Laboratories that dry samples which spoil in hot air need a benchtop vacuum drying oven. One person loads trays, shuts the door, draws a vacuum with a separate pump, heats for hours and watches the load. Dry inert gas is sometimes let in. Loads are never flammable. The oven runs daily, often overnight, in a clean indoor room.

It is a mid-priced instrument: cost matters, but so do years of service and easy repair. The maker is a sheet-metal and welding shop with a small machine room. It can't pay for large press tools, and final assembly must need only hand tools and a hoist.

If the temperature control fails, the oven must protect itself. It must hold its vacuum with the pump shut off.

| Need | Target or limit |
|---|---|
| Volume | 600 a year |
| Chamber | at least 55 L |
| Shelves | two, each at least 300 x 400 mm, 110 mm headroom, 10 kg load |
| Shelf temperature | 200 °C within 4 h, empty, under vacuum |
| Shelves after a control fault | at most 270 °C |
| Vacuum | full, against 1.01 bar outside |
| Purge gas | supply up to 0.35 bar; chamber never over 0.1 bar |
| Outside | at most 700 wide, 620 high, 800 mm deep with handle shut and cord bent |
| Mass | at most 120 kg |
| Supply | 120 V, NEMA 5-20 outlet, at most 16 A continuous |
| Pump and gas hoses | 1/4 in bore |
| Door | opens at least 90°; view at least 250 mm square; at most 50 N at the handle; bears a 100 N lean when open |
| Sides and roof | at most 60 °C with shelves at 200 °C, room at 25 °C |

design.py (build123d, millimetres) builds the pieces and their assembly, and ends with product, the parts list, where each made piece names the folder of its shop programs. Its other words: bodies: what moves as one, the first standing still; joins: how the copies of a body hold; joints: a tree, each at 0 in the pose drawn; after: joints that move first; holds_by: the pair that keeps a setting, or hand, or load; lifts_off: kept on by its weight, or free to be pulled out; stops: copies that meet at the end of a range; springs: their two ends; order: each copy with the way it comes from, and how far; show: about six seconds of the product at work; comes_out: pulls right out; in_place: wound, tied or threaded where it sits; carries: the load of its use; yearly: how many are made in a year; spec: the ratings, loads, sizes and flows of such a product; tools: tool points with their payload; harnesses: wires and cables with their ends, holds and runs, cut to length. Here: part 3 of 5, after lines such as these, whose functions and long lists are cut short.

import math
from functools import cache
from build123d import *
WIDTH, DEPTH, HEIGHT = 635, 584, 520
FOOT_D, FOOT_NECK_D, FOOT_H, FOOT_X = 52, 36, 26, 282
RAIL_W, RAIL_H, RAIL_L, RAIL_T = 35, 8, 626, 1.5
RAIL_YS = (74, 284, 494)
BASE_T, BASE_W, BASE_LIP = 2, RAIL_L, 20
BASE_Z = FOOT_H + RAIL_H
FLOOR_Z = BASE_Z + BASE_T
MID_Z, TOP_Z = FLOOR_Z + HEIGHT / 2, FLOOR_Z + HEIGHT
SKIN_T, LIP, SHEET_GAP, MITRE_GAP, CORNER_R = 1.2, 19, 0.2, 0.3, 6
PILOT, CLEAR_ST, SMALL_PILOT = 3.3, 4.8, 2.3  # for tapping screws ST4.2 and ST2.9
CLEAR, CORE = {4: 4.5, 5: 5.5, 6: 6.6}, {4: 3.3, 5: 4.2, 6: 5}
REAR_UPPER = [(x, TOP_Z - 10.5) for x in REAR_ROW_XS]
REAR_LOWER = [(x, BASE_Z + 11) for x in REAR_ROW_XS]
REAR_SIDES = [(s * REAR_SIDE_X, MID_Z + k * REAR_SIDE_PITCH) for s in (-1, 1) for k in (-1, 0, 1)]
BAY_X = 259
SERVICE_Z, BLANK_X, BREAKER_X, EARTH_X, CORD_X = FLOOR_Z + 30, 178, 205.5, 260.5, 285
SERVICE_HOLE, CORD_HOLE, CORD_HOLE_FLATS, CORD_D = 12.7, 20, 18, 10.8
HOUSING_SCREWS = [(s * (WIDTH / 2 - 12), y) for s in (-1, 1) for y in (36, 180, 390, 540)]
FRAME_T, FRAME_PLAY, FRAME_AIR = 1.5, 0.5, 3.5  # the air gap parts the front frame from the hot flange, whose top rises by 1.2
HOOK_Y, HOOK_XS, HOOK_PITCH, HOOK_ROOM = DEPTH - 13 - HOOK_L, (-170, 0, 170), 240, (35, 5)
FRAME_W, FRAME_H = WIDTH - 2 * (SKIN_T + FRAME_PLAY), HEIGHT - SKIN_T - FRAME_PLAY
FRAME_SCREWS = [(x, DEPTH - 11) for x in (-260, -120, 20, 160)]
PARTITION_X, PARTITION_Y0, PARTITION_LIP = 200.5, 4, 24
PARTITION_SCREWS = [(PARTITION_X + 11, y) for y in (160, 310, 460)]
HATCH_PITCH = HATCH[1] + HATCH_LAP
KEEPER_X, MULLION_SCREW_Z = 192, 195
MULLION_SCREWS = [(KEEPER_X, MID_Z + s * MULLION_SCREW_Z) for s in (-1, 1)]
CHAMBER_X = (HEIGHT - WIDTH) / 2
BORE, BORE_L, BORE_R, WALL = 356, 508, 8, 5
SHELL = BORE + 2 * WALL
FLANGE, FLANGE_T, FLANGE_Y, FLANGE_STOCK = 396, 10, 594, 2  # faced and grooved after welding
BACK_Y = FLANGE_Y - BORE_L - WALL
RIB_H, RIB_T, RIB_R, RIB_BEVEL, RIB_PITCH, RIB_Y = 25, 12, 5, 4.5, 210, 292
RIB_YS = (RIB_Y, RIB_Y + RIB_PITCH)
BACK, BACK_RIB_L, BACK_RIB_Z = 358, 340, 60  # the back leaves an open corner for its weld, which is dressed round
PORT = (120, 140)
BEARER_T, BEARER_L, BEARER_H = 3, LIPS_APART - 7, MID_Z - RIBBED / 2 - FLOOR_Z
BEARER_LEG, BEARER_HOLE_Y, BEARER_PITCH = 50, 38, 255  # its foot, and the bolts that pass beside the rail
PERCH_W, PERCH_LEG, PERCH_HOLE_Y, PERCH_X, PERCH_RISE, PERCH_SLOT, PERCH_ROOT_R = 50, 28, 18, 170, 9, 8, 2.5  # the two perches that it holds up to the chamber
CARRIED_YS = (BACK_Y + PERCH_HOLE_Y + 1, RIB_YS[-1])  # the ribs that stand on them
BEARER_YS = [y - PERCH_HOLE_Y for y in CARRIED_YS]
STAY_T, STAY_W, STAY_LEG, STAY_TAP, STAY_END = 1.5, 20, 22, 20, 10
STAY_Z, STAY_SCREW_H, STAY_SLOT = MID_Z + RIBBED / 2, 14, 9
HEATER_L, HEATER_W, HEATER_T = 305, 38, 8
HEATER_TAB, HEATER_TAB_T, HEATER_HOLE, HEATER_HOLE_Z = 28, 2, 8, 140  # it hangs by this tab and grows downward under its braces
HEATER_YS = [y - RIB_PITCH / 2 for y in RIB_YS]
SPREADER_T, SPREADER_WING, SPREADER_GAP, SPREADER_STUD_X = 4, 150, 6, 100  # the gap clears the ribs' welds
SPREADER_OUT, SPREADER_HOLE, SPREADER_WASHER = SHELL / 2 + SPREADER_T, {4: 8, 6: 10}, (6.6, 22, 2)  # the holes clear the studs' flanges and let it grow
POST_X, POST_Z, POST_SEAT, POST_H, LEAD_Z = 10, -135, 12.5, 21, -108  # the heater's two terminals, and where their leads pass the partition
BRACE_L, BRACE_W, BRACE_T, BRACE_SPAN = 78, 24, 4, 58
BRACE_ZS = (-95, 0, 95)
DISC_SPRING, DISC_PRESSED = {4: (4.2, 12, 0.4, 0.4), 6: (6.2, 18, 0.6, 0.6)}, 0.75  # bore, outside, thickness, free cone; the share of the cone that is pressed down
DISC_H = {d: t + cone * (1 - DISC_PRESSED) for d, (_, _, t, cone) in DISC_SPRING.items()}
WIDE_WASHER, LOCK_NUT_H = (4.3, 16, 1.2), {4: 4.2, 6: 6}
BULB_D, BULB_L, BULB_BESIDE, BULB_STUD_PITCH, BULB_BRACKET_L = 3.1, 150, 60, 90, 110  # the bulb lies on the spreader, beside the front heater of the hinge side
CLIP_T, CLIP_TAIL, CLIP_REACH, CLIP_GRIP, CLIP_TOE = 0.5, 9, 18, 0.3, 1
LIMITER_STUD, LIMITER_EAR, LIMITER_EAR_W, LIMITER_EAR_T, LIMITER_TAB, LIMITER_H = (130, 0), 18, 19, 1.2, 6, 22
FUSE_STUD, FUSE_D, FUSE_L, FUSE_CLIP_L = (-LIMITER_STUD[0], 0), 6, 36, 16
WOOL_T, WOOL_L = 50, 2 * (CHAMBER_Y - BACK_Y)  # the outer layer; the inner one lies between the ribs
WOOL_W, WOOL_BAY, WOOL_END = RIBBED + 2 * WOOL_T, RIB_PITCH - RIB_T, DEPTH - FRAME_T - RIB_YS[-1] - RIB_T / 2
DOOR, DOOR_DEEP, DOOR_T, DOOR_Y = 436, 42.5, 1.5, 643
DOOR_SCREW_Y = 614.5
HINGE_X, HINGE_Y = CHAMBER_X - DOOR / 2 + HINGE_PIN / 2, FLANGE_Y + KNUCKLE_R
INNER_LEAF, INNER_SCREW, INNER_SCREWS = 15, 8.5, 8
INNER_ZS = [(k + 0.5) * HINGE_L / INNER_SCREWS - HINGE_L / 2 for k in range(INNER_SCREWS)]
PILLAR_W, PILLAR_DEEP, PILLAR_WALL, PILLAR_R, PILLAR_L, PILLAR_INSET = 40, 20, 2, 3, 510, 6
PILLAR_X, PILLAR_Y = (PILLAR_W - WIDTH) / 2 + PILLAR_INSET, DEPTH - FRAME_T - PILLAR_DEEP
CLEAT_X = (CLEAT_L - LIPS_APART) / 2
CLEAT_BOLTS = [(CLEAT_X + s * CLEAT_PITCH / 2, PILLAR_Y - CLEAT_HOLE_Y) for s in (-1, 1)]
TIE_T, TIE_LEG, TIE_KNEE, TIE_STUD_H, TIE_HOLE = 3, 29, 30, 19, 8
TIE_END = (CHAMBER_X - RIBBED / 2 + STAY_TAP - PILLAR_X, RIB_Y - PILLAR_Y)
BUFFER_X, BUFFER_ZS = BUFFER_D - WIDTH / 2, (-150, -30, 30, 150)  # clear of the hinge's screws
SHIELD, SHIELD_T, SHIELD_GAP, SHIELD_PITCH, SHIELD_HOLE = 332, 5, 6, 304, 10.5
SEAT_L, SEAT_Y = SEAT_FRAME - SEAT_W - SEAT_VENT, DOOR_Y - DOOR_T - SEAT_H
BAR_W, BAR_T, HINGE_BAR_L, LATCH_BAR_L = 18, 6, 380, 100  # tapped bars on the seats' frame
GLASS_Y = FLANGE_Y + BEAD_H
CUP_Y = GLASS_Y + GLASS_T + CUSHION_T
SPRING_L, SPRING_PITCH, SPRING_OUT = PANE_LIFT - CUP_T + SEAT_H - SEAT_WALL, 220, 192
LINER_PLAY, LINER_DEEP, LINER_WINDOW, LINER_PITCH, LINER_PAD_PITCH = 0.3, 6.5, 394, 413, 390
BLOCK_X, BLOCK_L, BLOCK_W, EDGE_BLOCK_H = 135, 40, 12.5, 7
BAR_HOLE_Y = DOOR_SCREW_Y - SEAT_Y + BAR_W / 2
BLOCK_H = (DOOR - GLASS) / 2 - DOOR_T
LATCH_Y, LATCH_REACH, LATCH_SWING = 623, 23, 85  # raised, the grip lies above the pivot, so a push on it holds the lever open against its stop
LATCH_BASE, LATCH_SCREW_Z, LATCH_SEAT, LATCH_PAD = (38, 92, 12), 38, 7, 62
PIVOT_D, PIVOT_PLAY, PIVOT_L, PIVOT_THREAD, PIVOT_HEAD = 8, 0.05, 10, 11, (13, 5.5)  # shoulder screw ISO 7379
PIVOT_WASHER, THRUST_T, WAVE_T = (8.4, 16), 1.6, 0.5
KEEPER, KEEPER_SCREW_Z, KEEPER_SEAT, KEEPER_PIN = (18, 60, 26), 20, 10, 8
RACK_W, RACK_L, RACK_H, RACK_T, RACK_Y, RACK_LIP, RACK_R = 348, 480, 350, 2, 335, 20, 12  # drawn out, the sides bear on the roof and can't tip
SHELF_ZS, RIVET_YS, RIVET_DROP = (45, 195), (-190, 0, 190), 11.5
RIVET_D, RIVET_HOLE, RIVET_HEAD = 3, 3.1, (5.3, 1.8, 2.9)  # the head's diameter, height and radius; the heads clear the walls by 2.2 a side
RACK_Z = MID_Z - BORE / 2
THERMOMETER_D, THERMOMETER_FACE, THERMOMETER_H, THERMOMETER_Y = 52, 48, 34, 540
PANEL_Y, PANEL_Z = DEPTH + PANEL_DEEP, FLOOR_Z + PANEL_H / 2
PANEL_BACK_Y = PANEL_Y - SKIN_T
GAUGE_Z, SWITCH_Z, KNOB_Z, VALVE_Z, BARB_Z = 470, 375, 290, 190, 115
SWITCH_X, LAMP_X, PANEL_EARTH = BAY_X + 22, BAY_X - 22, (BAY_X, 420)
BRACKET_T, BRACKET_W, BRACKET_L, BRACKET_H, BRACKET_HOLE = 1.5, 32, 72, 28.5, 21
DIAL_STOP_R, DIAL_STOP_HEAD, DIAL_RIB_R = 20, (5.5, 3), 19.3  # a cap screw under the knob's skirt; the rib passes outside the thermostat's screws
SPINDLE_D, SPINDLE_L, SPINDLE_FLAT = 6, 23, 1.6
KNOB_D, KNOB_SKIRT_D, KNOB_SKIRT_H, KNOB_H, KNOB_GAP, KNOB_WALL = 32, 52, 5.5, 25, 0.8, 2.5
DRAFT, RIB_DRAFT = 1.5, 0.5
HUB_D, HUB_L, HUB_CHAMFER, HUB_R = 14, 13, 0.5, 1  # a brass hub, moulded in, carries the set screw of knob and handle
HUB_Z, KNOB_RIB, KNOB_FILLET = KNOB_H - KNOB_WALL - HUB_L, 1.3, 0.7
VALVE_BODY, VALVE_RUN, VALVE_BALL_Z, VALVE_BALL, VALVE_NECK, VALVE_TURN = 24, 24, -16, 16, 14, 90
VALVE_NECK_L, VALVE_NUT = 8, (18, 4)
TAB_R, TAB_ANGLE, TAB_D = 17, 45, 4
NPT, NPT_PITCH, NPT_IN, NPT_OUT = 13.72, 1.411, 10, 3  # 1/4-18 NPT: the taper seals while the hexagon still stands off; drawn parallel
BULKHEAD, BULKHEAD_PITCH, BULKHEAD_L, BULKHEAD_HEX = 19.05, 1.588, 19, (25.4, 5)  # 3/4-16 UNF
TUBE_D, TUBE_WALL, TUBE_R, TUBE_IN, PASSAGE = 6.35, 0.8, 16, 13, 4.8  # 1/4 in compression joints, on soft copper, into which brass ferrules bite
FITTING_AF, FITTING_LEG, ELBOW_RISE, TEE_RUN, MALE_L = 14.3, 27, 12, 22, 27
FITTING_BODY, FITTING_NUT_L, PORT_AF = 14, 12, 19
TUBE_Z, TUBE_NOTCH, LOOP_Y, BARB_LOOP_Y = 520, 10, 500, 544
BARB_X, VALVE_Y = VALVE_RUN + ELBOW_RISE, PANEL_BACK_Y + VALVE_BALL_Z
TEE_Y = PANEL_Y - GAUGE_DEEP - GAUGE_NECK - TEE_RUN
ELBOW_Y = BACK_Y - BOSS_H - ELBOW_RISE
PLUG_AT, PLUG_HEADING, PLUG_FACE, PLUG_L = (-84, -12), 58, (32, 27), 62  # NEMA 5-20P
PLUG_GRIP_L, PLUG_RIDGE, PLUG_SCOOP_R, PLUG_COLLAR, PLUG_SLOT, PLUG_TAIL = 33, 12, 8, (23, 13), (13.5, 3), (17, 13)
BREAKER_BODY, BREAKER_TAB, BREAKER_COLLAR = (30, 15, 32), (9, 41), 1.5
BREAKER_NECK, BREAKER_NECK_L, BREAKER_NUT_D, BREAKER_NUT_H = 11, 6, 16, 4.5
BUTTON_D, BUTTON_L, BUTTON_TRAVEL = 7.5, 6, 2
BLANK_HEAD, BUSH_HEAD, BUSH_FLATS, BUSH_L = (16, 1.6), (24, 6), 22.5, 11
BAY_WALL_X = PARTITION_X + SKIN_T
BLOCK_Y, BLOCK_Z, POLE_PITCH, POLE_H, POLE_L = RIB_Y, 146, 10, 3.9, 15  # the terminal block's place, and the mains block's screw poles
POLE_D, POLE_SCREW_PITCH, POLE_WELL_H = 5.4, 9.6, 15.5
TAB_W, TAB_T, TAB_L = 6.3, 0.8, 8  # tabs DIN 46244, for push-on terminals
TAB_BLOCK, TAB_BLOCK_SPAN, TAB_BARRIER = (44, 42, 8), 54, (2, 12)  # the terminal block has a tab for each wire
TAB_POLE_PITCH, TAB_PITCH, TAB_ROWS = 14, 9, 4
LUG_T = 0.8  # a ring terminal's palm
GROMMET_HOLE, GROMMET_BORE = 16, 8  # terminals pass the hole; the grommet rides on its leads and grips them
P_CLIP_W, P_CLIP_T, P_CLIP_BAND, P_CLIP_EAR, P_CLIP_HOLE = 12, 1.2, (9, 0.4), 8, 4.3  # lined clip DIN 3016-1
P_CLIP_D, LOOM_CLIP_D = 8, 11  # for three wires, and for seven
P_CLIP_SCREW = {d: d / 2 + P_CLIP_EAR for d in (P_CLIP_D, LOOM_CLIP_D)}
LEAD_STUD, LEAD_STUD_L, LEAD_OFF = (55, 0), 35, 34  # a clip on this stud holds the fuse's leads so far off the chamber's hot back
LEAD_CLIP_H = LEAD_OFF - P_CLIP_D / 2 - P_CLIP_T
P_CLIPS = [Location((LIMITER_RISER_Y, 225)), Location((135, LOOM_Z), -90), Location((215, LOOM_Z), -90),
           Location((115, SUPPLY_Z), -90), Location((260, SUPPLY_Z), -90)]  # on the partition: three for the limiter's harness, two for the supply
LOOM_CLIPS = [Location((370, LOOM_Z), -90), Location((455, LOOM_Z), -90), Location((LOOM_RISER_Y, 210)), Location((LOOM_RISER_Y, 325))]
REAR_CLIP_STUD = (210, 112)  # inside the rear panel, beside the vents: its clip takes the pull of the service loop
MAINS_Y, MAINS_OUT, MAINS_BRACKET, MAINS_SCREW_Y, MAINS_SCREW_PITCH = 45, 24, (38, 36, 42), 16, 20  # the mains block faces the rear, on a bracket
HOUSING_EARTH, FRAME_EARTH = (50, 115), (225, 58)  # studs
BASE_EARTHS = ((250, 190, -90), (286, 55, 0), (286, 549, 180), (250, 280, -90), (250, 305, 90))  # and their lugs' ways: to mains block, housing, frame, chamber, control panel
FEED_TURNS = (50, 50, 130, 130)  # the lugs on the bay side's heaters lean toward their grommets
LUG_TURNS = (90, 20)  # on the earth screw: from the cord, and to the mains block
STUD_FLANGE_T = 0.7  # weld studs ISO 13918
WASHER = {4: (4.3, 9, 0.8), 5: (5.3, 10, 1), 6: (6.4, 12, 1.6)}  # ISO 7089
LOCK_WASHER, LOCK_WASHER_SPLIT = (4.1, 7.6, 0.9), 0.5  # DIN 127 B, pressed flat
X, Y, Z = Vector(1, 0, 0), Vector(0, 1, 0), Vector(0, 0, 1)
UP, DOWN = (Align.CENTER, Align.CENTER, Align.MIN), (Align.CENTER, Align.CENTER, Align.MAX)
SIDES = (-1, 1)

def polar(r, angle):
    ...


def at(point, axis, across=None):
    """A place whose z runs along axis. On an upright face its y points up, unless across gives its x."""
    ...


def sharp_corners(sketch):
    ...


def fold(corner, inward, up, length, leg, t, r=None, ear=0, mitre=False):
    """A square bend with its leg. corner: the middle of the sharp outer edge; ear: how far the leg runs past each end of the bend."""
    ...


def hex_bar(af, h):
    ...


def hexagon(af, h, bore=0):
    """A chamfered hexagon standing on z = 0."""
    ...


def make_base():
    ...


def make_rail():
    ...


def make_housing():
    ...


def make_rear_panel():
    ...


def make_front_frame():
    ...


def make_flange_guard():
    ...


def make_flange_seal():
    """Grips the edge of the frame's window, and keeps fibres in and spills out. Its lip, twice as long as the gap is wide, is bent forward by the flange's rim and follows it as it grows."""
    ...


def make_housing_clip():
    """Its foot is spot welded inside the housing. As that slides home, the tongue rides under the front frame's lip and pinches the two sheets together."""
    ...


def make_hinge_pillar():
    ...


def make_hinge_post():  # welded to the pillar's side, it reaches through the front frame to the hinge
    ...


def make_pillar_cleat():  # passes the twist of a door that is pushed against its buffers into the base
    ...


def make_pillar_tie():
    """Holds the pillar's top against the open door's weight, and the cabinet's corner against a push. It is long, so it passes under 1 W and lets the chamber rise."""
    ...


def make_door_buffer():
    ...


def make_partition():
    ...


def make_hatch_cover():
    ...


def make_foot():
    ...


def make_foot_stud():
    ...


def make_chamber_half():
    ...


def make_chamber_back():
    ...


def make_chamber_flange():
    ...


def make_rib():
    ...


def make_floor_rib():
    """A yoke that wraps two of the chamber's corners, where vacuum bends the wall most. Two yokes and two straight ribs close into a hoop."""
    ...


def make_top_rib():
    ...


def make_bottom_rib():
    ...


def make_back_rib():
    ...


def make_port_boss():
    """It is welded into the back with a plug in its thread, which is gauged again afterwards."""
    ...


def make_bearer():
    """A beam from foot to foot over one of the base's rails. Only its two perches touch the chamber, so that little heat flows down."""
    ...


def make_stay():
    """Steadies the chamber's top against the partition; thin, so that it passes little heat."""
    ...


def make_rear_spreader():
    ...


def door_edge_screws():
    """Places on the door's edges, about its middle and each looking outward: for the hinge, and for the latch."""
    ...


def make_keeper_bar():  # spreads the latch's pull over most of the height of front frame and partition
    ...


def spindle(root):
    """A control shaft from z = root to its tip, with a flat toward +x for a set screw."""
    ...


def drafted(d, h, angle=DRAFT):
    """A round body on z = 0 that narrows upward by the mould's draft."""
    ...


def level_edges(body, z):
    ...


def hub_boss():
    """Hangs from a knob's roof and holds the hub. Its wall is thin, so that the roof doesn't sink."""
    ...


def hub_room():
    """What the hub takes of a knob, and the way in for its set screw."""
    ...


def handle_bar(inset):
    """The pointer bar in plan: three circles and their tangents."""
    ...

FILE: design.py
def make_valve_handle():
    room, roof, inside = HUB_Z + HUB_CHAMFER, KNOB_H - KNOB_WALL, KNOB_SKIRT_D / 2 - KNOB_WALL
    with BuildSketch() as hollow:  # covers the panel nut; the two ribs meet the valve's stop tab, and a buttress behind each takes the hand's torque
        Circle(inside)
        with Locations(Location(polar(-(TAB_D + KNOB_RIB) / 2 - 0.04, TAB_ANGLE), TAB_ANGLE)):
            with PolarLocations(inside, 2, 90):
                SlotCenterToCenter(2 * (inside - TAB_R) + TAB_D, KNOB_RIB, mode=Mode.SUBTRACT)
            with GridLocations(0, 2 * TAB_R, 1, 2):
                Rectangle(inside, KNOB_RIB, align=(Align.MAX, Align.CENTER), mode=Mode.SUBTRACT)
        fillet(sharp_corners(hollow), 0.9)
    with BuildPart() as handle:
        add(drafted(KNOB_SKIRT_D, room + KNOB_WALL))
        fillet(handle.edges().sort_by(Axis.Z)[-1], KNOB_WALL)
        extrude(handle_bar(0), amount=KNOB_H, taper=DRAFT)
        fillet(handle.edges().group_by(Axis.Z)[-1], KNOB_WALL)
        fillet(level_edges(handle, room + KNOB_WALL).sort_by(SortBy.LENGTH)[:-1], KNOB_FILLET)
        extrude(hollow.sketch, amount=room, taper=RIB_DRAFT, mode=Mode.SUBTRACT)
        extrude(handle_bar(KNOB_WALL), amount=roof, taper=DRAFT, mode=Mode.SUBTRACT)
        fillet(level_edges(handle, room), KNOB_FILLET)
        add(hub_boss())
        fillet(level_edges(handle, roof), KNOB_FILLET)
        add(hub_room(), mode=Mode.SUBTRACT)
    return handle.part


def make_knob_hub():
    with BuildPart() as hub:
        Cylinder(HUB_D / 2, HUB_L, align=UP)  # knurled
        chamfer(hub.edges().sort_by(Axis.Z)[0], HUB_CHAMFER)
        fillet(hub.edges().sort_by(Axis.Z)[-1], HUB_R)  # the end that lies in the plastic
        Hole(SPINDLE_D / 2)  # reamed H7
        with Locations(at((0, 0, HUB_L / 2), X)):
            Cylinder(4 / 2, HUB_D, align=UP, mode=Mode.SUBTRACT)  # tapped M4
    return hub.part


# ================================================================ vacuum line
def make_valve_body():
    ports = [at((0, 0, VALVE_BALL_Z), way) for way in (X, -X, -Z)]
    with BuildPart() as body:
        Cylinder(TAB_R + 3, 3, align=DOWN)
        Box(VALVE_BODY, VALVE_BODY, VALVE_BODY / 2 - VALVE_BALL_Z, align=DOWN)
        Cylinder(VALVE_NECK / 2, VALVE_NECK_L, align=UP)  # M14 x 1
        with Locations(polar(TAB_R, TAB_ANGLE)):
            Cylinder(TAB_D / 2, 6, align=UP)  # keys the valve to the panel and stops the handle
        with Locations(*ports):
            add(hex_bar(PORT_AF, VALVE_RUN))
            Cylinder(PASSAGE / 2, VALVE_RUN, align=UP, mode=Mode.SUBTRACT)
            with Locations((0, 0, VALVE_RUN)):
                Hole(NPT / 2, NPT_IN + 2)  # 1/4-18 NPT
        with Locations((0, 0, VALVE_BALL_Z)):
            Sphere(VALVE_BALL / 2, rotation=(0, 0, 45), mode=Mode.SUBTRACT)
            Cylinder(SPINDLE_D / 2, 2 * VALVE_RUN, align=UP, mode=Mode.SUBTRACT)
    return body.part


def make_valve_ball():
    with BuildPart() as ball:
        add(spindle(VALVE_BALL_Z))
        with Locations((0, 0, VALVE_BALL_Z)):
            Sphere(VALVE_BALL / 2 - 0.02)
        with Locations((0, 0, VALVE_BALL_Z + 3)):  # an L bore, from the common port to where the handle points
            Cylinder(PASSAGE / 2 + 0.2, VALVE_BALL, align=DOWN, mode=Mode.SUBTRACT)
        with Locations(at((0, 0, VALVE_BALL_Z), Y)):
            Cylinder(PASSAGE / 2, VALVE_BALL, align=UP, mode=Mode.SUBTRACT)
    return ball.part


def make_valve_nut():
    return hexagon(*VALVE_NUT, VALVE_NECK)


def tube_end(reach):
    """A fitting's leg along z with its nut, for 1/4 in tube."""
    with BuildPart() as leg:
        Cylinder(11.1 / 2, reach, align=UP)
        with Locations((0, 0, reach - FITTING_NUT_L)):
            add(hexagon(FITTING_AF, FITTING_NUT_L))
        with Locations((0, 0, reach)):
            Hole(TUBE_D / 2, TUBE_IN)
    return leg.part


def make_male_elbow():
    with BuildPart() as elbow:
        with Locations((0, 0, -NPT_IN)):
            Cylinder(NPT / 2, NPT_IN + ELBOW_RISE, align=UP)  # 1/4-18 NPT
        with Locations(at((0, 0, ELBOW_RISE), X)):
            Box(FITTING_BODY, FITTING_BODY, FITTING_BODY)
            add(tube_end(FITTING_LEG))
            Cylinder(PASSAGE / 2, FITTING_LEG, align=UP, mode=Mode.SUBTRACT)
        with Locations((0, 0, ELBOW_RISE + 3)):
            Cylinder(3.5, 2 * FITTING_LEG, align=DOWN, mode=Mode.SUBTRACT)
    return elbow.part


def make_male_connector():
    with BuildPart() as connector:
        with Locations((0, 0, NPT_OUT)):
            Cylinder(NPT / 2, NPT_IN + NPT_OUT, align=DOWN)  # 1/4-18 NPT
            add(hexagon(FITTING_AF, 6))
        add(tube_end(MALE_L))
        Hole(PASSAGE / 2)
    return connector.part


def make_female_connector():
    """A bulkhead coupling. Its own nut clamps the panel, so the pipe threads in its two ends are free to draw tight."""
    af, head = BULKHEAD_HEX
    with BuildPart() as connector:
        add(hexagon(af, head))
        Cylinder(BULKHEAD / 2, BULKHEAD_L, align=DOWN)  # 3/4-16 UNF
        Hole(NPT / 2)  # 1/4-18 NPT
    return connector.part


def make_bulkhead_nut():
    return hexagon(*BULKHEAD_HEX, BULKHEAD)


def make_run_tee():
    with BuildPart() as tee:
        Box(FITTING_BODY, FITTING_BODY, FITTING_BODY)
        with Locations((0, 0, -TEE_RUN)):
            add(hexagon(PORT_AF, TEE_RUN - 7))
        with Locations(Location(), at((0, 0, 0), Y)):
            add(tube_end(FITTING_LEG))
            Cylinder(PASSAGE / 2, FITTING_LEG, align=UP, mode=Mode.SUBTRACT)
        with Locations((0, 0, -TEE_RUN)):
            Hole(NPT / 2, NPT_IN + 2)  # 1/4-18 NPT
            Hole(3.5, TEE_RUN + 3)
    return tee.part


def make_hose_barb():  # for hose of 1/4 in bore
    with BuildPart() as barb:
        Cylinder(NPT / 2, NPT_IN + NPT_OUT, align=DOWN)  # 1/4-18 NPT
        add(hexagon(17, 6))
        Cylinder(3.2, 10, align=UP)
        with Locations(*[(0, 0, 10 + 5 * k) for k in range(4)]):
            Cone(3.7, 3, 5, align=UP)
        Hole(PASSAGE / 2)
    return barb.part


def bent_tube(*corners):
    with BuildPart() as tube:
        with BuildLine() as path:
            FilletPolyline(*corners, radius=TUBE_R)
        with BuildSketch(Plane(corners[0], z_dir=Vector(corners[1]) - Vector(corners[0]))):
            Circle(TUBE_D / 2)
            Circle(TUBE_D / 2 - TUBE_WALL, mode=Mode.SUBTRACT)
        sweep(path=path.wire())
    return tube.part


SOCKET = FITTING_LEG - TUBE_IN
CHAMBER_TUBE = [(CHAMBER_X + PORT[0] - BAY_X, ELBOW_Y - TEE_Y, MID_Z + PORT[1] + SOCKET - TUBE_Z), (CHAMBER_X + PORT[0] - BAY_X, ELBOW_Y - TEE_Y, 0),
                (0, ELBOW_Y - TEE_Y, 0), (0, 0, 0), (0, 0, GAUGE_Z + SOCKET - TUBE_Z)]
GAUGE_TUBE = [(0, TEE_Y - SOCKET - LOOP_Y, 0), (0, 0, 0), (0, 0, VALVE_Z - GAUGE_Z), (0, VALVE_Y - VALVE_RUN - MALE_L + TUBE_IN - LOOP_Y, VALVE_Z - GAUGE_Z)]
BARB_TUBE = [(0, VALVE_Y - SOCKET - BARB_LOOP_Y, 0), (0, 0, 0), (0, 0, BARB_Z - VALVE_Z), (0, PANEL_Y - BULKHEAD_L - MALE_L + TUBE_IN - BARB_LOOP_Y, BARB_Z - VALVE_Z)]


def make_chamber_tube():
    return bent_tube(*CHAMBER_TUBE)


def make_gauge_tube():
    return bent_tube(*GAUGE_TUBE)


def make_barb_tube():
    return bent_tube(*BARB_TUBE)


# ================================================================ electrics
def make_mains_plug():
    (w, h), (collar_d, collar_l), (slot_l, slot_w) = PLUG_FACE, PLUG_COLLAR, PLUG_SLOT
    with BuildPart() as plug:
        for z, wide, high in ((0, w, h - 2), (12, w, h - 2), (24, w - 3, h - 2.5), (PLUG_GRIP_L, collar_d + 1, collar_d + 0.5)):
            with BuildSketch(Plane.XY.offset(z)):
                Ellipse(wide / 2, high / 2)
        loft()
        with Locations((0, -h / 2)), GridLocations(PLUG_RIDGE + 2 * PLUG_SCOOP_R - 1, 0, 2, 1):
            Cylinder(PLUG_SCOOP_R, PLUG_GRIP_L, align=UP, mode=Mode.SUBTRACT)  # finger scoops
        with BuildSketch(Plane.YZ):  # ridges over the blades and the earth pin
            Polygon((0, 0), (h / 2, 0), (h / 2, PLUG_GRIP_L - 4), (collar_d / 2 - 2, PLUG_GRIP_L), (0, PLUG_GRIP_L), align=None)
            mirror(about=Plane.YZ)
        extrude(amount=PLUG_RIDGE / 2, both=True)
        with Locations((0, 0, PLUG_GRIP_L)):
            Cylinder(collar_d / 2, collar_l, align=UP)
            with Locations((0, 0, collar_l)):
                Cone(PLUG_TAIL[0] / 2, PLUG_TAIL[1] / 2, PLUG_L - PLUG_GRIP_L - collar_l, align=UP)
            with Locations((0, 0, collar_l / 2)), GridLocations(0, collar_d, 1, 2):
                Box(slot_l, 9, slot_w, mode=Mode.SUBTRACT)  # slots of the bend relief
    return plug.part


def make_plug_blade():  # NEMA 5-20P
    with BuildPart() as blade:
        with BuildSketch(Plane.XZ) as outline:
            Rectangle(6.35, 17.5, align=(Align.CENTER, Align.MAX))
            chamfer(outline.vertices().group_by(Axis.Y)[0], 1.5)
            with Locations((0, -13)):
                Circle(1.6, mode=Mode.SUBTRACT)
        extrude(amount=0.76, both=True)
    return blade.part


def make_plug_pin():  # NEMA 5-20P
    with BuildPart() as pin:
        Cylinder(4.75 / 2, 21, align=DOWN)
        fillet(pin.edges().sort_by(Axis.Z)[0], 1.9)
    return pin.part


def make_cord_bush():
    with BuildPart() as bush:
        Cylinder(CORD_HOLE / 2 - 0.1, SKIN_T, align=DOWN)
        with Locations((0, 0, -SKIN_T)):
            Cone(CORD_HOLE / 2 - 1, CORD_HOLE / 2 + 0.5, BUSH_L, align=DOWN)
        Box(CORD_HOLE_FLATS - 0.2, 2 * CORD_HOLE, 2 * CORD_HOLE, mode=Mode.INTERSECT)
        with BuildSketch():
            Circle(BUSH_HEAD[0] / 2)
            Rectangle(BUSH_FLATS, BUSH_HEAD[0], mode=Mode.INTERSECT)
        extrude(amount=BUSH_HEAD[1])
        fillet(bush.edges().group_by(Axis.Z)[-1], 1.5)
        Hole(CORD_D / 2)
        Box(2 * CORD_HOLE, 0.4, CORD_HOLE, align=DOWN, mode=Mode.SUBTRACT)
    return bush.part


def make_blanking_cap():
    shank, (head_d, head_h) = SERVICE_HOLE / 2 - 0.05, BLANK_HEAD
    with BuildPart() as plug:
        with BuildSketch(Plane.XZ) as section:
            Polygon((0, 0), (shank - 0.5, 0), (shank - 0.5, -3), (shank - 0.9, -6), (shank - 0.4, -6), (shank + 0.45, -SKIN_T - 0.6), (shank, -SKIN_T), (shank, 0),
                    (head_d / 2, 0), (head_d / 2, head_h), (0, head_h), align=None)
            fillet(section.vertices().group_by(Axis.X)[-1].sort_by(Axis.Y)[-1], 1.2)
        revolve(axis=Axis.Z)
        with PolarLocations(shank, 6):
            Box(4, 1.5, 6, align=DOWN, mode=Mode.SUBTRACT)  # spring fingers
    return plug.part


def make_breaker():
    with BuildPart() as body:
        Box(*BREAKER_BODY, align=DOWN)
        fillet(body.edges().filter_by(Axis.Z), 2)
        with GridLocations(2 * BREAKER_TAB[0], 0, 2, 1):
            Box(TAB_T, TAB_W, BREAKER_TAB[1], align=DOWN)
        Box(*BREAKER_BODY[:2], BREAKER_COLLAR, align=DOWN, mode=Mode.SUBTRACT)
        Cylinder(BUTTON_D / 2, BREAKER_COLLAR, align=DOWN)
    return body.part


def make_breaker_neck():
    with BuildPart() as neck:
        Cylinder(BREAKER_NECK / 2, BREAKER_NECK_L, align=UP)  # M11 x 1
        chamfer(neck.edges().sort_by(Axis.Z)[-1], 0.5)
        Cylinder(BREAKER_BODY[1] / 2, BREAKER_COLLAR, align=DOWN)
        Hole(BUTTON_D / 2 + 0.1)
        Hole(BUTTON_D / 2 + 0.7, BUTTON_TRAVEL + 1)
    return neck.part


def make_breaker_button():
    with BuildPart() as button:
        Cylinder(BUTTON_D / 2, BUTTON_L, align=UP)
        fillet(button.edges().sort_by(Axis.Z)[-1], 0.5)
        Cylinder(BUTTON_D / 2 + 0.6, 1, align=UP)
    return button.part


def make_breaker_nut():
    with BuildPart() as nut:
        Cylinder(BREAKER_NUT_D / 2, BREAKER_NUT_H, align=UP)
        chamfer(nut.edges().sort_by(Axis.Z)[-1], 0.6)
        Hole(BREAKER_NECK / 2)
        with PolarLocations(BREAKER_NUT_D / 2 + 0.1, 40):
            Box(0.6, 0.6, 10, rotation=(0, 0, 45), mode=Mode.SUBTRACT)  # knurl
    return nut.part


def make_terminal_block():
    (_, length, high), (barrier_t, barrier_h) = TAB_BLOCK, TAB_BARRIER
    with BuildPart() as block:
        with BuildSketch():
            Rectangle(*TAB_BLOCK[:2])
            SlotCenterToCenter(TAB_BLOCK_SPAN, TAB_PITCH)
        extrude(amount=high)
        with Locations((0, 0, high)), GridLocations(TAB_POLE_PITCH, 0, 4, 1):
            Box(barrier_t, length, barrier_h, align=UP)
        with GridLocations(TAB_BLOCK_SPAN, 0, 2, 1):
            Hole(3.2 / 2)
    return block.part


def make_terminal():  # one pole with its row of tabs
    with BuildPart() as pole:
        Box(TAB_W, TAB_ROWS * TAB_PITCH, TAB_T, align=UP)
        with GridLocations(0, TAB_PITCH, 1, TAB_ROWS):
            Box(TAB_W, TAB_T, TAB_T + TAB_L, align=UP)
    return pole.part


def make_mains_block(poles):
    with BuildPart() as block:
        Box(poles * POLE_PITCH - 1, POLE_L + 4, 2 * POLE_H, align=UP)
        with GridLocations(POLE_PITCH, POLE_SCREW_PITCH, poles, 2):
            Cylinder(3.45, POLE_WELL_H, align=UP)
            with Locations((0, 0, POLE_H)):
                Cylinder(2.4, POLE_WELL_H, align=UP, mode=Mode.SUBTRACT)
        with GridLocations(POLE_PITCH, 0, poles, 1), Locations(at((0, 0, POLE_H), Y)):
            Hole(POLE_D / 2)
        with GridLocations(POLE_PITCH, 0, poles - 1, 1):
            Hole(3.2 / 2)
    return block.part


def make_mains_terminal():  # one pole with its two clamp screws
    with BuildPart() as pole:
        Cylinder(POLE_D / 2, POLE_L, rotation=(90, 0, 0))
        with GridLocations(0, POLE_SCREW_PITCH, 1, 2):
            Cylinder(2.3, 9, align=UP)
            with Locations((0, 0, 9)):
                Box(6, 0.8, 1.8, mode=Mode.SUBTRACT)
        Cylinder(2, POLE_L, rotation=(90, 0, 0), mode=Mode.SUBTRACT)
    return pole.part


def make_mains_bracket():
    t, (foot, wide, leg) = BRACKET_T, MAINS_BRACKET
    with BuildPart() as bracket:
        with BuildSketch():
            with Locations((-2 * t, 0)):
                Rectangle(foot - 2 * t, wide, align=(Align.MAX, Align.CENTER))
            with Locations((MAINS_SCREW_Y - MAINS_Y, 0)), GridLocations(0, MAINS_SCREW_PITCH, 1, 2):
                Circle(CLEAR[4] / 2, mode=Mode.SUBTRACT)
        extrude(amount=t)
        add(fold((0, 0, 0), -X, Z, wide, leg, t))
        fillet(bracket.edges().filter_by(Axis.Z).group_by(Axis.X)[0] + bracket.edges().filter_by(Axis.X).group_by(Axis.Z)[-1], CORNER_R / 2)
        with Locations(*[at((0, 0, MAINS_OUT + s * POLE_PITCH / 2), X) for s in SIDES]):
            Hole(SMALL_PILOT / 2)
    return bracket.part


def make_grommet():
    r, bore = GROMMET_HOLE / 2, GROMMET_BORE / 2
    with BuildPart() as grommet:
        with BuildSketch(Plane.XZ) as section:
            Polygon((bore, -3), (r - 0.6, -3), (r + 1, -0.4), (r + 1, 0), (r, 0), (r, SKIN_T), (r + 2.5, SKIN_T), (r + 2.5, SKIN_T + 2), (bore, SKIN_T + 2), align=None)
            fillet(section.vertices().group_by(Axis.Y)[-1], 0.9)
        revolve(axis=Axis.Z)
    return grommet.part


def make_p_clip(d, band_w, band_t):
    r = d / 2
    with BuildPart() as clip:
        Box(r + P_CLIP_EAR + band_w / 2, band_w, 2 * band_t, align=(Align.MIN, Align.CENTER, Align.MIN))
        fillet(clip.edges().filter_by(Axis.Z).group_by(Axis.X)[-1], 4)
        with Locations((r + P_CLIP_EAR, 0)):
            Hole(P_CLIP_HOLE / 2)
        with Locations(at((0, 0, r + P_CLIP_T), Y)):
            Cylinder(r + P_CLIP_T, P_CLIP_W)
            Hole(r)
    return clip.part


# ================================================================ standard parts
PAN_HEAD = {2.9: (5.5, 2.4), 4: (8, 3.1), 4.2: (8.2, 3.3), 5: (9.5, 3.7)}  # across, high
HEX = {4: (7, 3.2, 2.8), 5: (8, 4.7, 3.5), 6: (10, 5.2, 4)}  # across flats, nut, bolt head
CLINCH = {3: (4.2, 6.3, 1.5), 4: (5.4, 7.9, 2), 5: (6.4, 8.7, 2), 6: (8.7, 11, 4)}  # shank, body, body's height


@cache
def make_pan_screw(d, length, pointed=False):
    across, high = PAN_HEAD[d]
    tip_r, tip_l = (0.1 * d, 0.8 * d) if pointed else (0.38 * d, 0.12 * d)
    with BuildPart() as screw:
        with BuildSketch(Plane.XZ):
            with BuildLine():
                Polyline((0.25 * across, high), (0, high), (0, -length), (tip_r, -length), (d / 2, tip_l - length), (d / 2, 0), (across / 2, 0), (across / 2, 0.4 * high))
                RadiusArc((across / 2, 0.4 * high), (0.25 * across, high), -0.32 * across)
            make_face()
        revolve(axis=Axis.Z)
        for plane in (Plane.XZ, Plane.YZ):  # cross recess
            with BuildSketch(plane):
                Polygon((-0.06 * across, 0.3 * high), (0.06 * across, 0.3 * high), (0.28 * across, high), (-0.28 * across, high), align=None)
            extrude(amount=0.06 * across, both=True, mode=Mode.SUBTRACT)
    return screw.part


def make_tapping_screw(d=4.2, length=9.5):
    return make_pan_screw(d, length, True)


def make_hex_tapping_screw(d=4.2, length=9.5):  # ISO 1479: a flat spanner reaches it between bench and base
    af, _, high = HEX[4]
    with BuildPart() as screw:
        with BuildSketch(Plane.XZ):
            Polygon((0, 0), (0, -length), (0.1 * d, -length), (d / 2, 0.8 * d - length), (d / 2, 0), align=None)
        revolve(axis=Axis.Z)
        add(hexagon(af, high))
    return screw.part


def make_hex_bolt(d, length):
    with BuildPart() as bolt:
        Cylinder(d / 2, length, align=DOWN)
        chamfer(bolt.edges().sort_by(Axis.Z)[0], 0.6)
        add(hexagon(HEX[d][0], HEX[d][2]))
    return bolt.part


def make_button_screw(d, length):  # ISO 7380
    across, high = 1.9 * d, 0.55 * d
    with BuildPart() as screw:
        with BuildSketch(Plane.XZ):
            with BuildLine():
                side = Polyline((0.38 * d, high), (0, high), (0, -length), (0.38 * d, -length), (d / 2, 0.12 * d - length), (d / 2, 0), (across / 2, 0), (across / 2, 0.15 * high))
                RadiusArc(side @ 1, side @ 0, -d)
            make_face()
        revolve(axis=Axis.Z)
        with Locations((0, 0, high / 4)):
            add(hex_bar(0.6 * d, high), mode=Mode.SUBTRACT)
    return screw.part


def make_dial_stop(d=3, length=6):  # ISO 4762
    across, high = DIAL_STOP_HEAD
    with BuildPart() as screw:
        Cylinder(d / 2, length, align=DOWN)
        Cylinder(across / 2, high, align=UP)
        chamfer([screw.edges().sort_by(Axis.Z)[k] for k in (0, -1)], 0.1 * d)
        with Locations((0, 0, high / 2)):
            add(hex_bar(2.5, high), mode=Mode.SUBTRACT)
    return screw.part


def make_nut(d):
    return hexagon(*HEX[d][:2], d)


def make_lock_nut(d):  # DIN 980 V: all metal, its crown is pinched
    af, crown = HEX[d][0], LOCK_NUT_H[d] / 4
    with BuildPart() as nut:
        add(hexagon(af, LOCK_NUT_H[d] - crown))
        with Locations((0, 0, LOCK_NUT_H[d])):
            Cone(0.48 * af, 0.4 * af, crown, align=DOWN)
        Hole(d / 2)
    return nut.part


def make_disc_spring(d):  # drawn as pressed
    bore, outside, t, _ = DISC_SPRING[d]
    with BuildPart() as disc:
        with BuildSketch(Plane.XZ):
            Polygon((outside / 2, 0), (outside / 2, t), (bore / 2, DISC_H[d]), (bore / 2, DISC_H[d] - t), align=None)
        revolve(axis=Axis.Z)
    return disc.part


def make_clinch_nut(d):
    shank, body, high = CLINCH[d]
    with BuildPart() as nut:
        Cylinder(body / 2, high, align=UP)
        Cylinder(shank / 2, 0.9, align=DOWN)
        Hole(d / 2)
    return nut.part


def make_thumb_nut():
    with BuildPart() as nut:
        Cylinder(4, 5.2, align=UP)
        with Locations((0, 0, 5.2)):
            Cylinder(8, 4, align=UP)
        Hole(4 / 2)
    return nut.part


def make_washer(bore, outside, t):
    with BuildPart() as washer:
        Cylinder(outside / 2, t, align=UP)
        Hole(bore / 2)
    return washer.part


def make_lock_washer():
    with BuildPart() as washer:
        add(make_washer(*LOCK_WASHER))
        Box(LOCK_WASHER[1], LOCK_WASHER_SPLIT, LOCK_WASHER[2], align=(Align.MIN, Align.CENTER, Align.MIN), mode=Mode.SUBTRACT)
    return washer.part


def make_weld_stud(d, length):
    with BuildPart() as stud:
        Cylinder(d / 2, length, align=UP)
        chamfer(stud.edges().sort_by(Axis.Z)[-1], 0.1 * d)
        Cylinder(d / 2 + 0.75, STUD_FLANGE_T, align=UP)
    return stud.part


def make_set_screw(d, length):
    with BuildPart() as screw:
        Cylinder(d / 2, length, align=DOWN)
        chamfer(screw.edges().sort_by(Axis.Z)[0], 0.12 * d)
        with BuildSketch():
            RegularPolygon(d / 4, 6, major_radius=False)
        extrude(amount=-2.3, mode=Mode.SUBTRACT)
    return screw.part


def make_dowel(d, length):
    with BuildPart() as pin:
        Cylinder(d / 2, length, align=UP)
        chamfer(pin.edges().filter_by(GeomType.CIRCLE), 0.1 * d)
    return pin.part

def make_latch_pivot():
    with BuildPart() as screw:
        Cylinder(6 / 2, PIVOT_THREAD, align=DOWN)
        Cylinder((PIVOT_D - PIVOT_PLAY) / 2, PIVOT_L, align=UP)
        with Locations((0, 0, PIVOT_L)):
            Cylinder(PIVOT_HEAD[0] / 2, PIVOT_HEAD[1], align=UP)
        chamfer([screw.edges().sort_by(Axis.Z)[k] for k in (0, -1)], 0.5)
        with BuildSketch(Plane.XY.offset(PIVOT_L + PIVOT_HEAD[1])):
            RegularPolygon(2, 6, major_radius=False)
        extrude(amount=-3.3, mode=Mode.SUBTRACT)
    return screw.part


def make_rivet():
    grip, (head, h, dome) = 2 * RACK_T, RIVET_HEAD
    with BuildPart() as rivet:
        with BuildSketch(Plane.XZ):
            with BuildLine():
                Polyline((head / 2, 0), (RIVET_D / 2, 0), (RIVET_D / 2, -grip), (head / 2, -grip))
                RadiusArc((head / 2, -grip), (0, -grip - h), dome)
                Line((0, -grip - h), (0, h))
                RadiusArc((0, h), (head / 2, 0), dome)
            make_face()
        revolve(axis=Axis.Z)
    return rivet.part


# ================================================================ places
def lift(h):
    return Location((0, 0, h))


def wall(turn, y):
    """On the chamber's outside at y: turn 0 is the roof, 90 the bay side, 180 the floor, 270 the hinge side."""
    return Location((CHAMBER_X, y, MID_Z), (0, turn, 0)) * lift(SHELL / 2)


def on_back(place=(0, 0)):
    return at((CHAMBER_X + place[0], BACK_Y, MID_Z + place[1]), -Y)


def on_axis(y, way):
    return at((CHAMBER_X, y, MID_Z), way)


def both_sides(y, way):
    return [on_axis(y, way) * Rot(0, 0, turn) for turn in (0, 180)]


def on_panel(x, z):
    return at((x, PANEL_Y, z), Y)


def behind_panel(x, z):
    return at((x, PANEL_BACK_Y, z), -Y)


def on_rear(x, z=SERVICE_Z):
    return at((x, -SKIN_T, z), -Y)


def from_below(places):
    return [at((x, y, BASE_Z), -Z) for x, y in places]


def point(place, *xyz):
    return (place * Location(xyz)).position


def disc_pairs(seats, d):
    """Two disc springs on each seat, rim to rim: all the lower ones, then all the upper ones."""
    return [p * Location((0, 0, DISC_H[d]), (turn, 0, 0)) for turn in (180, 0) for p in seats]


def on_discs(seats, d):
    return [p * lift(2 * DISC_H[d]) for p in seats]


FEET = [Location((s * FOOT_X, y, FOOT_H)) for y in RAIL_YS[::2] for s in SIDES]
BEARERS = [Location((0, y, FLOOR_Z)) for y in BEARER_YS]
BEARER_FEET = [p * Pos(k * BEARER_PITCH, BEARER_HOLE_Y) for p in BEARERS for k in (-1, 0, 1)]
WOOL_END_Y = DEPTH - FRAME_T - WOOL_END / 2
SPREADER_STUDS = [wall(turn, y) * Pos(s * SPREADER_STUD_X, 0) for turn, sides in ((0, (1, -1)), (180, SIDES)) for s in sides for y in HEATER_YS]
HEATERS = [at((CHAMBER_X + s * SPREADER_OUT, y, MID_Z), X * s) for s in (1, -1) for y in HEATER_YS]
BRACES = [p * Pos(0, z) for p in HEATERS for z in BRACE_ZS]
BRACE_STUDS = [p * Pos(s * BRACE_SPAN / 2, 0) for p in BRACES for s in SIDES]
HANGERS = [p * Pos(0, HEATER_HOLE_Z) for p in HEATERS]
POSTS = [p * Pos(s * POST_X, POST_Z, POST_SEAT) for p in HEATERS for s in SIDES]
JUMPER_LUGS = [p * Rot(0, 0, -90) for p in POSTS]
FEED_LUGS = [p * Location((0, 0, LUG_T), (0, 0, turn)) for p, turn in zip(POSTS, FEED_TURNS)]
POST_WASHERS = [p * lift(LUG_T) for p in FEED_LUGS + JUMPER_LUGS[4:]]
BULB_BRACKET = HEATERS[3] * Pos(-BULB_BESIDE - CLIP_REACH, 0)
BULB_STUDS = [BULB_BRACKET * Pos(0, s * BULB_STUD_PITCH / 2) for s in SIDES]
BULB = BULB_BRACKET * at((CLIP_REACH, 0, BULB_D / 2), Y)
FUSE_CLIP = on_back(FUSE_STUD) * Location((0, 0, SPREADER_T), (0, 0, 90))
FUSE = FUSE_CLIP * at((CLIP_REACH, 0, FUSE_D / 2), -Y)
LIMITER = on_back(LIMITER_STUD) * Pos(0, LIMITER_EAR, SPREADER_T)
BACK_WASHERS = [LIMITER * Pos(0, -LIMITER_EAR, LIMITER_EAR_T), FUSE_CLIP * lift(CLIP_T)]
BRACE_SEATS, SPREADER_SEATS = [p * lift(HEATER_T + BRACE_T) for p in BRACE_STUDS], [p * lift(SPREADER_T + SPREADER_WASHER[2]) for p in SPREADER_STUDS]
BULB_SEATS, BACK_SEATS = [p * lift(CLIP_T + WIDE_WASHER[2]) for p in BULB_STUDS], [p * lift(WIDE_WASHER[2]) for p in BACK_WASHERS]
HOOKS = [*(at((x, HOOK_Y, TOP_Z - SKIN_T), -Z, Y) for x in HOOK_XS), *(at((s * (WIDTH / 2 - SKIN_T), HOOK_Y, MID_Z + k * HOOK_PITCH / 2), X * -s, Y) for s in SIDES for k in SIDES)]
TIE = Location((PILLAR_X, PILLAR_Y, STAY_Z))
TIE_STUD = TIE * at((0, 0, TIE_STUD_H), -Y)
HATCHES = [at((PARTITION_X + SKIN_T, y, MID_Z), X) for y in HEATER_YS]
HINGE_POSTS = [at((HINGE_X + INNER_SCREW, FLANGE_Y, MID_Z + z), Y) for z in INNER_ZS]
HINGE = Location((HINGE_X, HINGE_Y, MID_Z))
DOOR_MIDDLE = Location((CHAMBER_X, DOOR_SCREW_Y, MID_Z))
HINGE_SCREWS, LATCH_SCREWS = ([DOOR_MIDDLE * p for p in row] for row in door_edge_screws())
DOOR_SIDES = [on_axis(SEAT_Y, -Y) * Rot(0, 0, turn) for turn in range(0, 360, 90)]  # top, hinge, bottom, latch
HINGE_BAR, LATCH_BAR = (at((CHAMBER_X + s * (DOOR / 2 - DOOR_T), SEAT_Y - BAR_W / 2, MID_Z), X * -s, Z * s) for s in SIDES)
CUPS = [p * at((s * SPRING_PITCH / 2, SPRING_OUT, SEAT_Y - CUP_Y), -Z) for p in DOOR_SIDES for s in SIDES]
STANDOFFS = [p * Pos(LINER_PITCH / 2, LINER_PITCH / 2) for p in DOOR_SIDES]
LINER_PADS = [p * Pos(LINER_PAD_PITCH / 2, LINER_PAD_PITCH / 2, SEAT_Y - GLASS_Y) for p in DOOR_SIDES]
SETTING_BLOCKS, EDGE_BLOCKS = ([p * at((x, DOOR / 2 - DOOR_T - bar, BAR_W - BLOCK_W / 2), -Y) for p in sides for x in xs] for sides, bar, xs in (
    (DOOR_SIDES[::2], 0, (-BLOCK_X, BLOCK_X)), (DOOR_SIDES[1::2], BAR_T, (0,))))
ON_ITS_SIDE = Location((0, BLOCK_H / 2, BLOCK_W / 2), (90, 0, 0))  # so the two blocks over the pane leave it 1 of play
SHIELD_POSTS = [on_axis(DOOR_Y, Y) * Pos(s * SHIELD_PITCH / 2, k * SHIELD_PITCH / 2) for s in SIDES for k in SIDES]
LATCH = at((CHAMBER_X + DOOR / 2, LATCH_Y, MID_Z), X)
PIVOT = LATCH * lift(LATCH_BASE[2])
LEVER = PIVOT * lift(THRUST_T)
KEEPER_SCREWS = [at((KEEPER_X, DEPTH, MID_Z + s * KEEPER_SCREW_Z), Y) for s in SIDES]
KEEPER_BAR = at((KEEPER_X + BAR_HOLE_Y, DEPTH - FRAME_T - SKIN_T, MID_Z), -Y, Z)
THERMOMETER = Location((CHAMBER_X, THERMOMETER_Y, RACK_Z + SHELF_ZS[1]))
THERMOMETER_DIAL = THERMOMETER * at((0, 3, THERMOMETER_H), Y)
GAUGE, LAMP = on_panel(BAY_X, GAUGE_Z), on_panel(LAMP_X, SWITCH_Z)
SWITCH = at((SWITCH_X, PANEL_Y, SWITCH_Z), Y, Z)
THERMOSTAT, VALVE = (on_panel(BAY_X, z) * lift(-SKIN_T) for z in (KNOB_Z, VALVE_Z))
KNOB, HANDLE = (on_panel(BAY_X, z) * lift(KNOB_GAP) for z in (KNOB_Z, VALVE_Z))
BARB_XS = (BAY_X + BARB_X, BAY_X - BARB_X)  # pump, vent
BULKHEADS = [on_panel(x, BARB_Z) for x in BARB_XS]
BLOCK, MAINS_BLOCK = at((BAY_WALL_X, BLOCK_Y, BLOCK_Z), X), at((BAY_WALL_X + MAINS_OUT, MAINS_Y - BRACKET_T, BLOCK_Z), -Y)
POLES = [BLOCK * Pos(k * TAB_POLE_PITCH, 0, TAB_BLOCK[2]) for k in (1, 0, -1)]  # neutral, behind the limiter, behind the thermostat
MAINS_POLES = [MAINS_BLOCK * Pos(k * POLE_PITCH, 0, POLE_H) for k in (-1, 0, 1)]  # live, neutral, earth
BLOCK_SCREWS = [p * Pos(s * span / 2, 0, h) for p, span, h in ((BLOCK, TAB_BLOCK_SPAN, TAB_BLOCK[2]), (MAINS_BLOCK, POLE_PITCH, 2 * POLE_H)) for s in SIDES]
BRACKET_SCREWS = [at((PARTITION_X, MAINS_SCREW_Y, BLOCK_Z + s * MAINS_SCREW_PITCH / 2), X) for s in SIDES]
BREAKER = on_rear(BREAKER_X) * lift(-SKIN_T)
EARTH = at((EARTH_X, 0, SERVICE_Z), Y)
EARTH_STUDS = [on_back(), behind_panel(*PANEL_EARTH) * Rot(0, 0, -90), at((WIDTH / 2 - SKIN_T, *HOUSING_EARTH), -X, -Z),
               at((FRAME_EARTH[0], DEPTH - FRAME_T, FRAME_EARTH[1]), -Y), *(Location((x, y, FLOOR_Z), (0, 0, turn)) for x, y, turn in BASE_EARTHS)]
NUT_STACK = LOCK_WASHER[2] + HEX[4][1]
LUG_LIFTS = (NUT_STACK, 2 * NUT_STACK + LUG_T)  # a first nut locks the earth screw in its panel; then comes the cord's earth, under a nut of its own
LUGS = [*(EARTH * Location((0, 0, h), (0, 0, turn)) for h, turn in zip(LUG_LIFTS, LUG_TURNS)), *(p * lift(WASHER[6][2]) for p in EARTH_STUDS)]
LOCK_WASHERS = [*(p * lift(LUG_T) for p in LUGS), EARTH]
CLIPS, BIG_CLIPS = ([at((BAY_WALL_X, 0, 0), X) * p for p in clips] for clips in (P_CLIPS, LOOM_CLIPS))
CLIP_SCREWS = [p * Pos(P_CLIP_SCREW[d], 0, 2 * P_CLIP_BAND[1]) for d, clips in ((P_CLIP_D, CLIPS), (LOOM_CLIP_D, BIG_CLIPS)) for p in clips]
CLIP_STUD, LEAD_POST = at((REAR_CLIP_STUD[0], 0, REAR_CLIP_STUD[1]), Y), on_back(LEAD_STUD) * Rot(0, 0, -90)
REAR_CLIP, LEAD_CLIP = (p * Pos(-P_CLIP_SCREW[P_CLIP_D], 0, h) for p, h in ((CLIP_STUD, WASHER[6][2]), (LEAD_POST, LEAD_CLIP_H)))
STAYS = [Location((PARTITION_X, y, STAY_Z)) for y in RIB_YS]
PLUG = at((*PLUG_AT, TOP_Z + PLUG_FACE[1] / 2), Vector(polar(1, PLUG_HEADING)))
FLIP = Rot(180, 0, 0)


def copies(piece, places):
    return [place * piece for place in places]


if __name__ == "__main__":
    assembly = Compound(children=[
        Location((0, 0, BASE_Z)) * make_base(),  # Base-1
        *copies(make_rail(), [Location((0, y, FOOT_H)) for y in RAIL_YS]),  # Rail
        *copies(make_clinch_nut(6), [p * lift(RAIL_T) for p in FEET]),  # Foot nut
        *copies(make_foot(), FEET),  # Foot
        *copies(make_foot_stud(), FEET),  # Foot stud
        Location((0, 0, FLOOR_Z)) * make_housing(),  # Housing-1
        *copies(make_hex_tapping_screw(), from_below(HOUSING_SCREWS)),  # Housing screw
        *copies(make_housing_clip(), HOOKS),  # Housing clip
        at((0, 0, BASE_Z), -Y) * make_rear_panel(),  # Rear panel-1
        *copies(make_tapping_screw(), [on_rear(*p) for p in REAR_UPPER + REAR_SIDES + REAR_LOWER]),  # Rear screw
        at((0, DEPTH, FLOOR_Z + FRAME_H / 2), -Y) * make_front_frame(),  # Front frame-1
        *copies(make_flange_guard(), both_sides(DEPTH, Y)),  # Flange guard
        on_axis(DEPTH, Y) * make_flange_seal(),  # Flange seal-1
        at((PILLAR_X, PILLAR_Y + PILLAR_DEEP / 2, MID_Z), Y, Z) * make_hinge_pillar(),  # Hinge pillar-1
        *copies(make_hinge_post(), HINGE_POSTS),  # Hinge post
        Location((CLEAT_X, PILLAR_Y, FLOOR_Z), (0, 0, 180)) * make_pillar_cleat(),  # Pillar cleat-1
        *copies(make_hex_bolt(5, 8), from_below(CLEAT_BOLTS)),  # Cleat bolt
        TIE * make_pillar_tie(),  # Pillar tie-1
        TIE * Pos(*TIE_END, TIE_T) * make_washer(*WASHER[5]),  # Tie washer-1
        TIE * Pos(*TIE_END, TIE_T + WASHER[5][2]) * make_hex_bolt(5, 12),  # Tie bolt-1
        TIE_STUD * make_weld_stud(6, 16),  # Pillar stud-1
        TIE_STUD * lift(TIE_T) * make_washer(*WASHER[6]),  # Pillar washer-1
        TIE_STUD * lift(TIE_T + WASHER[6][2]) * make_lock_nut(6),  # Pillar nut-1
        *copies(make_door_buffer(), [at((BUFFER_X, DEPTH, MID_Z + z), Y) for z in BUFFER_ZS]),  # Door buffer
        *copies(make_tapping_screw(), from_below(FRAME_SCREWS)),  # Frame screw
        at((PARTITION_X, 0, FLOOR_Z), X) * make_partition(),  # Partition-1
        *copies(make_tapping_screw(), from_below(PARTITION_SCREWS)),  # Partition screw
        *copies(make_hatch_cover(), HATCHES),  # Hatch cover
        *copies(make_tapping_screw(), [p * Pos(0, s * HATCH_PITCH / 2, SKIN_T) for p in HATCHES for s in SIDES]),  # Hatch screw
        KEEPER_BAR * make_keeper_bar(),  # Keeper bar-1
        *copies(make_pan_screw(5, 10), [at((x, DEPTH, z), Y) for x, z in MULLION_SCREWS]),  # Mullion screw

        *copies(make_chamber_half(), both_sides(FLANGE_Y - FLANGE_T, -Y)),  # Chamber half
        on_back() * lift(-WALL) * make_chamber_back(),  # Chamber back-1
        on_axis(FLANGE_Y, -Y) * make_chamber_flange(),  # Chamber flange-1
        *copies(make_rib(), [wall(turn, y) for turn in (90, 270) for y in RIB_YS]),  # Rib
        wall(180, RIB_Y) * make_floor_rib(),  # Floor rib-1
        *copies(make_top_rib(), [wall(0, y) for y in RIB_YS]),  # Top rib
        *copies(make_bottom_rib(), [wall(180, y) for y in CARRIED_YS]),  # Bottom rib
        *copies(make_back_rib(), [on_back((0, s * BACK_RIB_Z)) for s in SIDES]),  # Back rib
        on_back(PORT) * make_port_boss(),  # Port boss-1
        *copies(make_bearer(), BEARERS),  # Bearer
        *copies(make_clinch_nut(6), [p * lift(BEARER_T) for p in BEARER_FEET]),  # Bearer nut
        *copies(make_hex_bolt(6, 12), [p * lift(-BASE_T) * FLIP for p in BEARER_FEET]),  # Bearer bolt
        *copies(make_hex_bolt(5, 12), [p * at((CHAMBER_X + s * PERCH_X, PERCH_HOLE_Y, BEARER_H - BEARER_T), -Z) for p in BEARERS for s in SIDES]),  # Rib bolt
        *copies(make_stay(), STAYS),  # Stay
        *copies(make_hex_bolt(5, 12), [p * Pos(-WOOL_T - STAY_TAP, 0, STAY_T) for p in STAYS]),  # Stay bolt
        *copies(make_tapping_screw(), [p * at((SKIN_T, 0, STAY_SCREW_H), X) for p in STAYS]),  # Stay screw

        *copies(make_rear_spreader(), both_sides(HEATER_YS[0], -Y)),  # Rear spreader
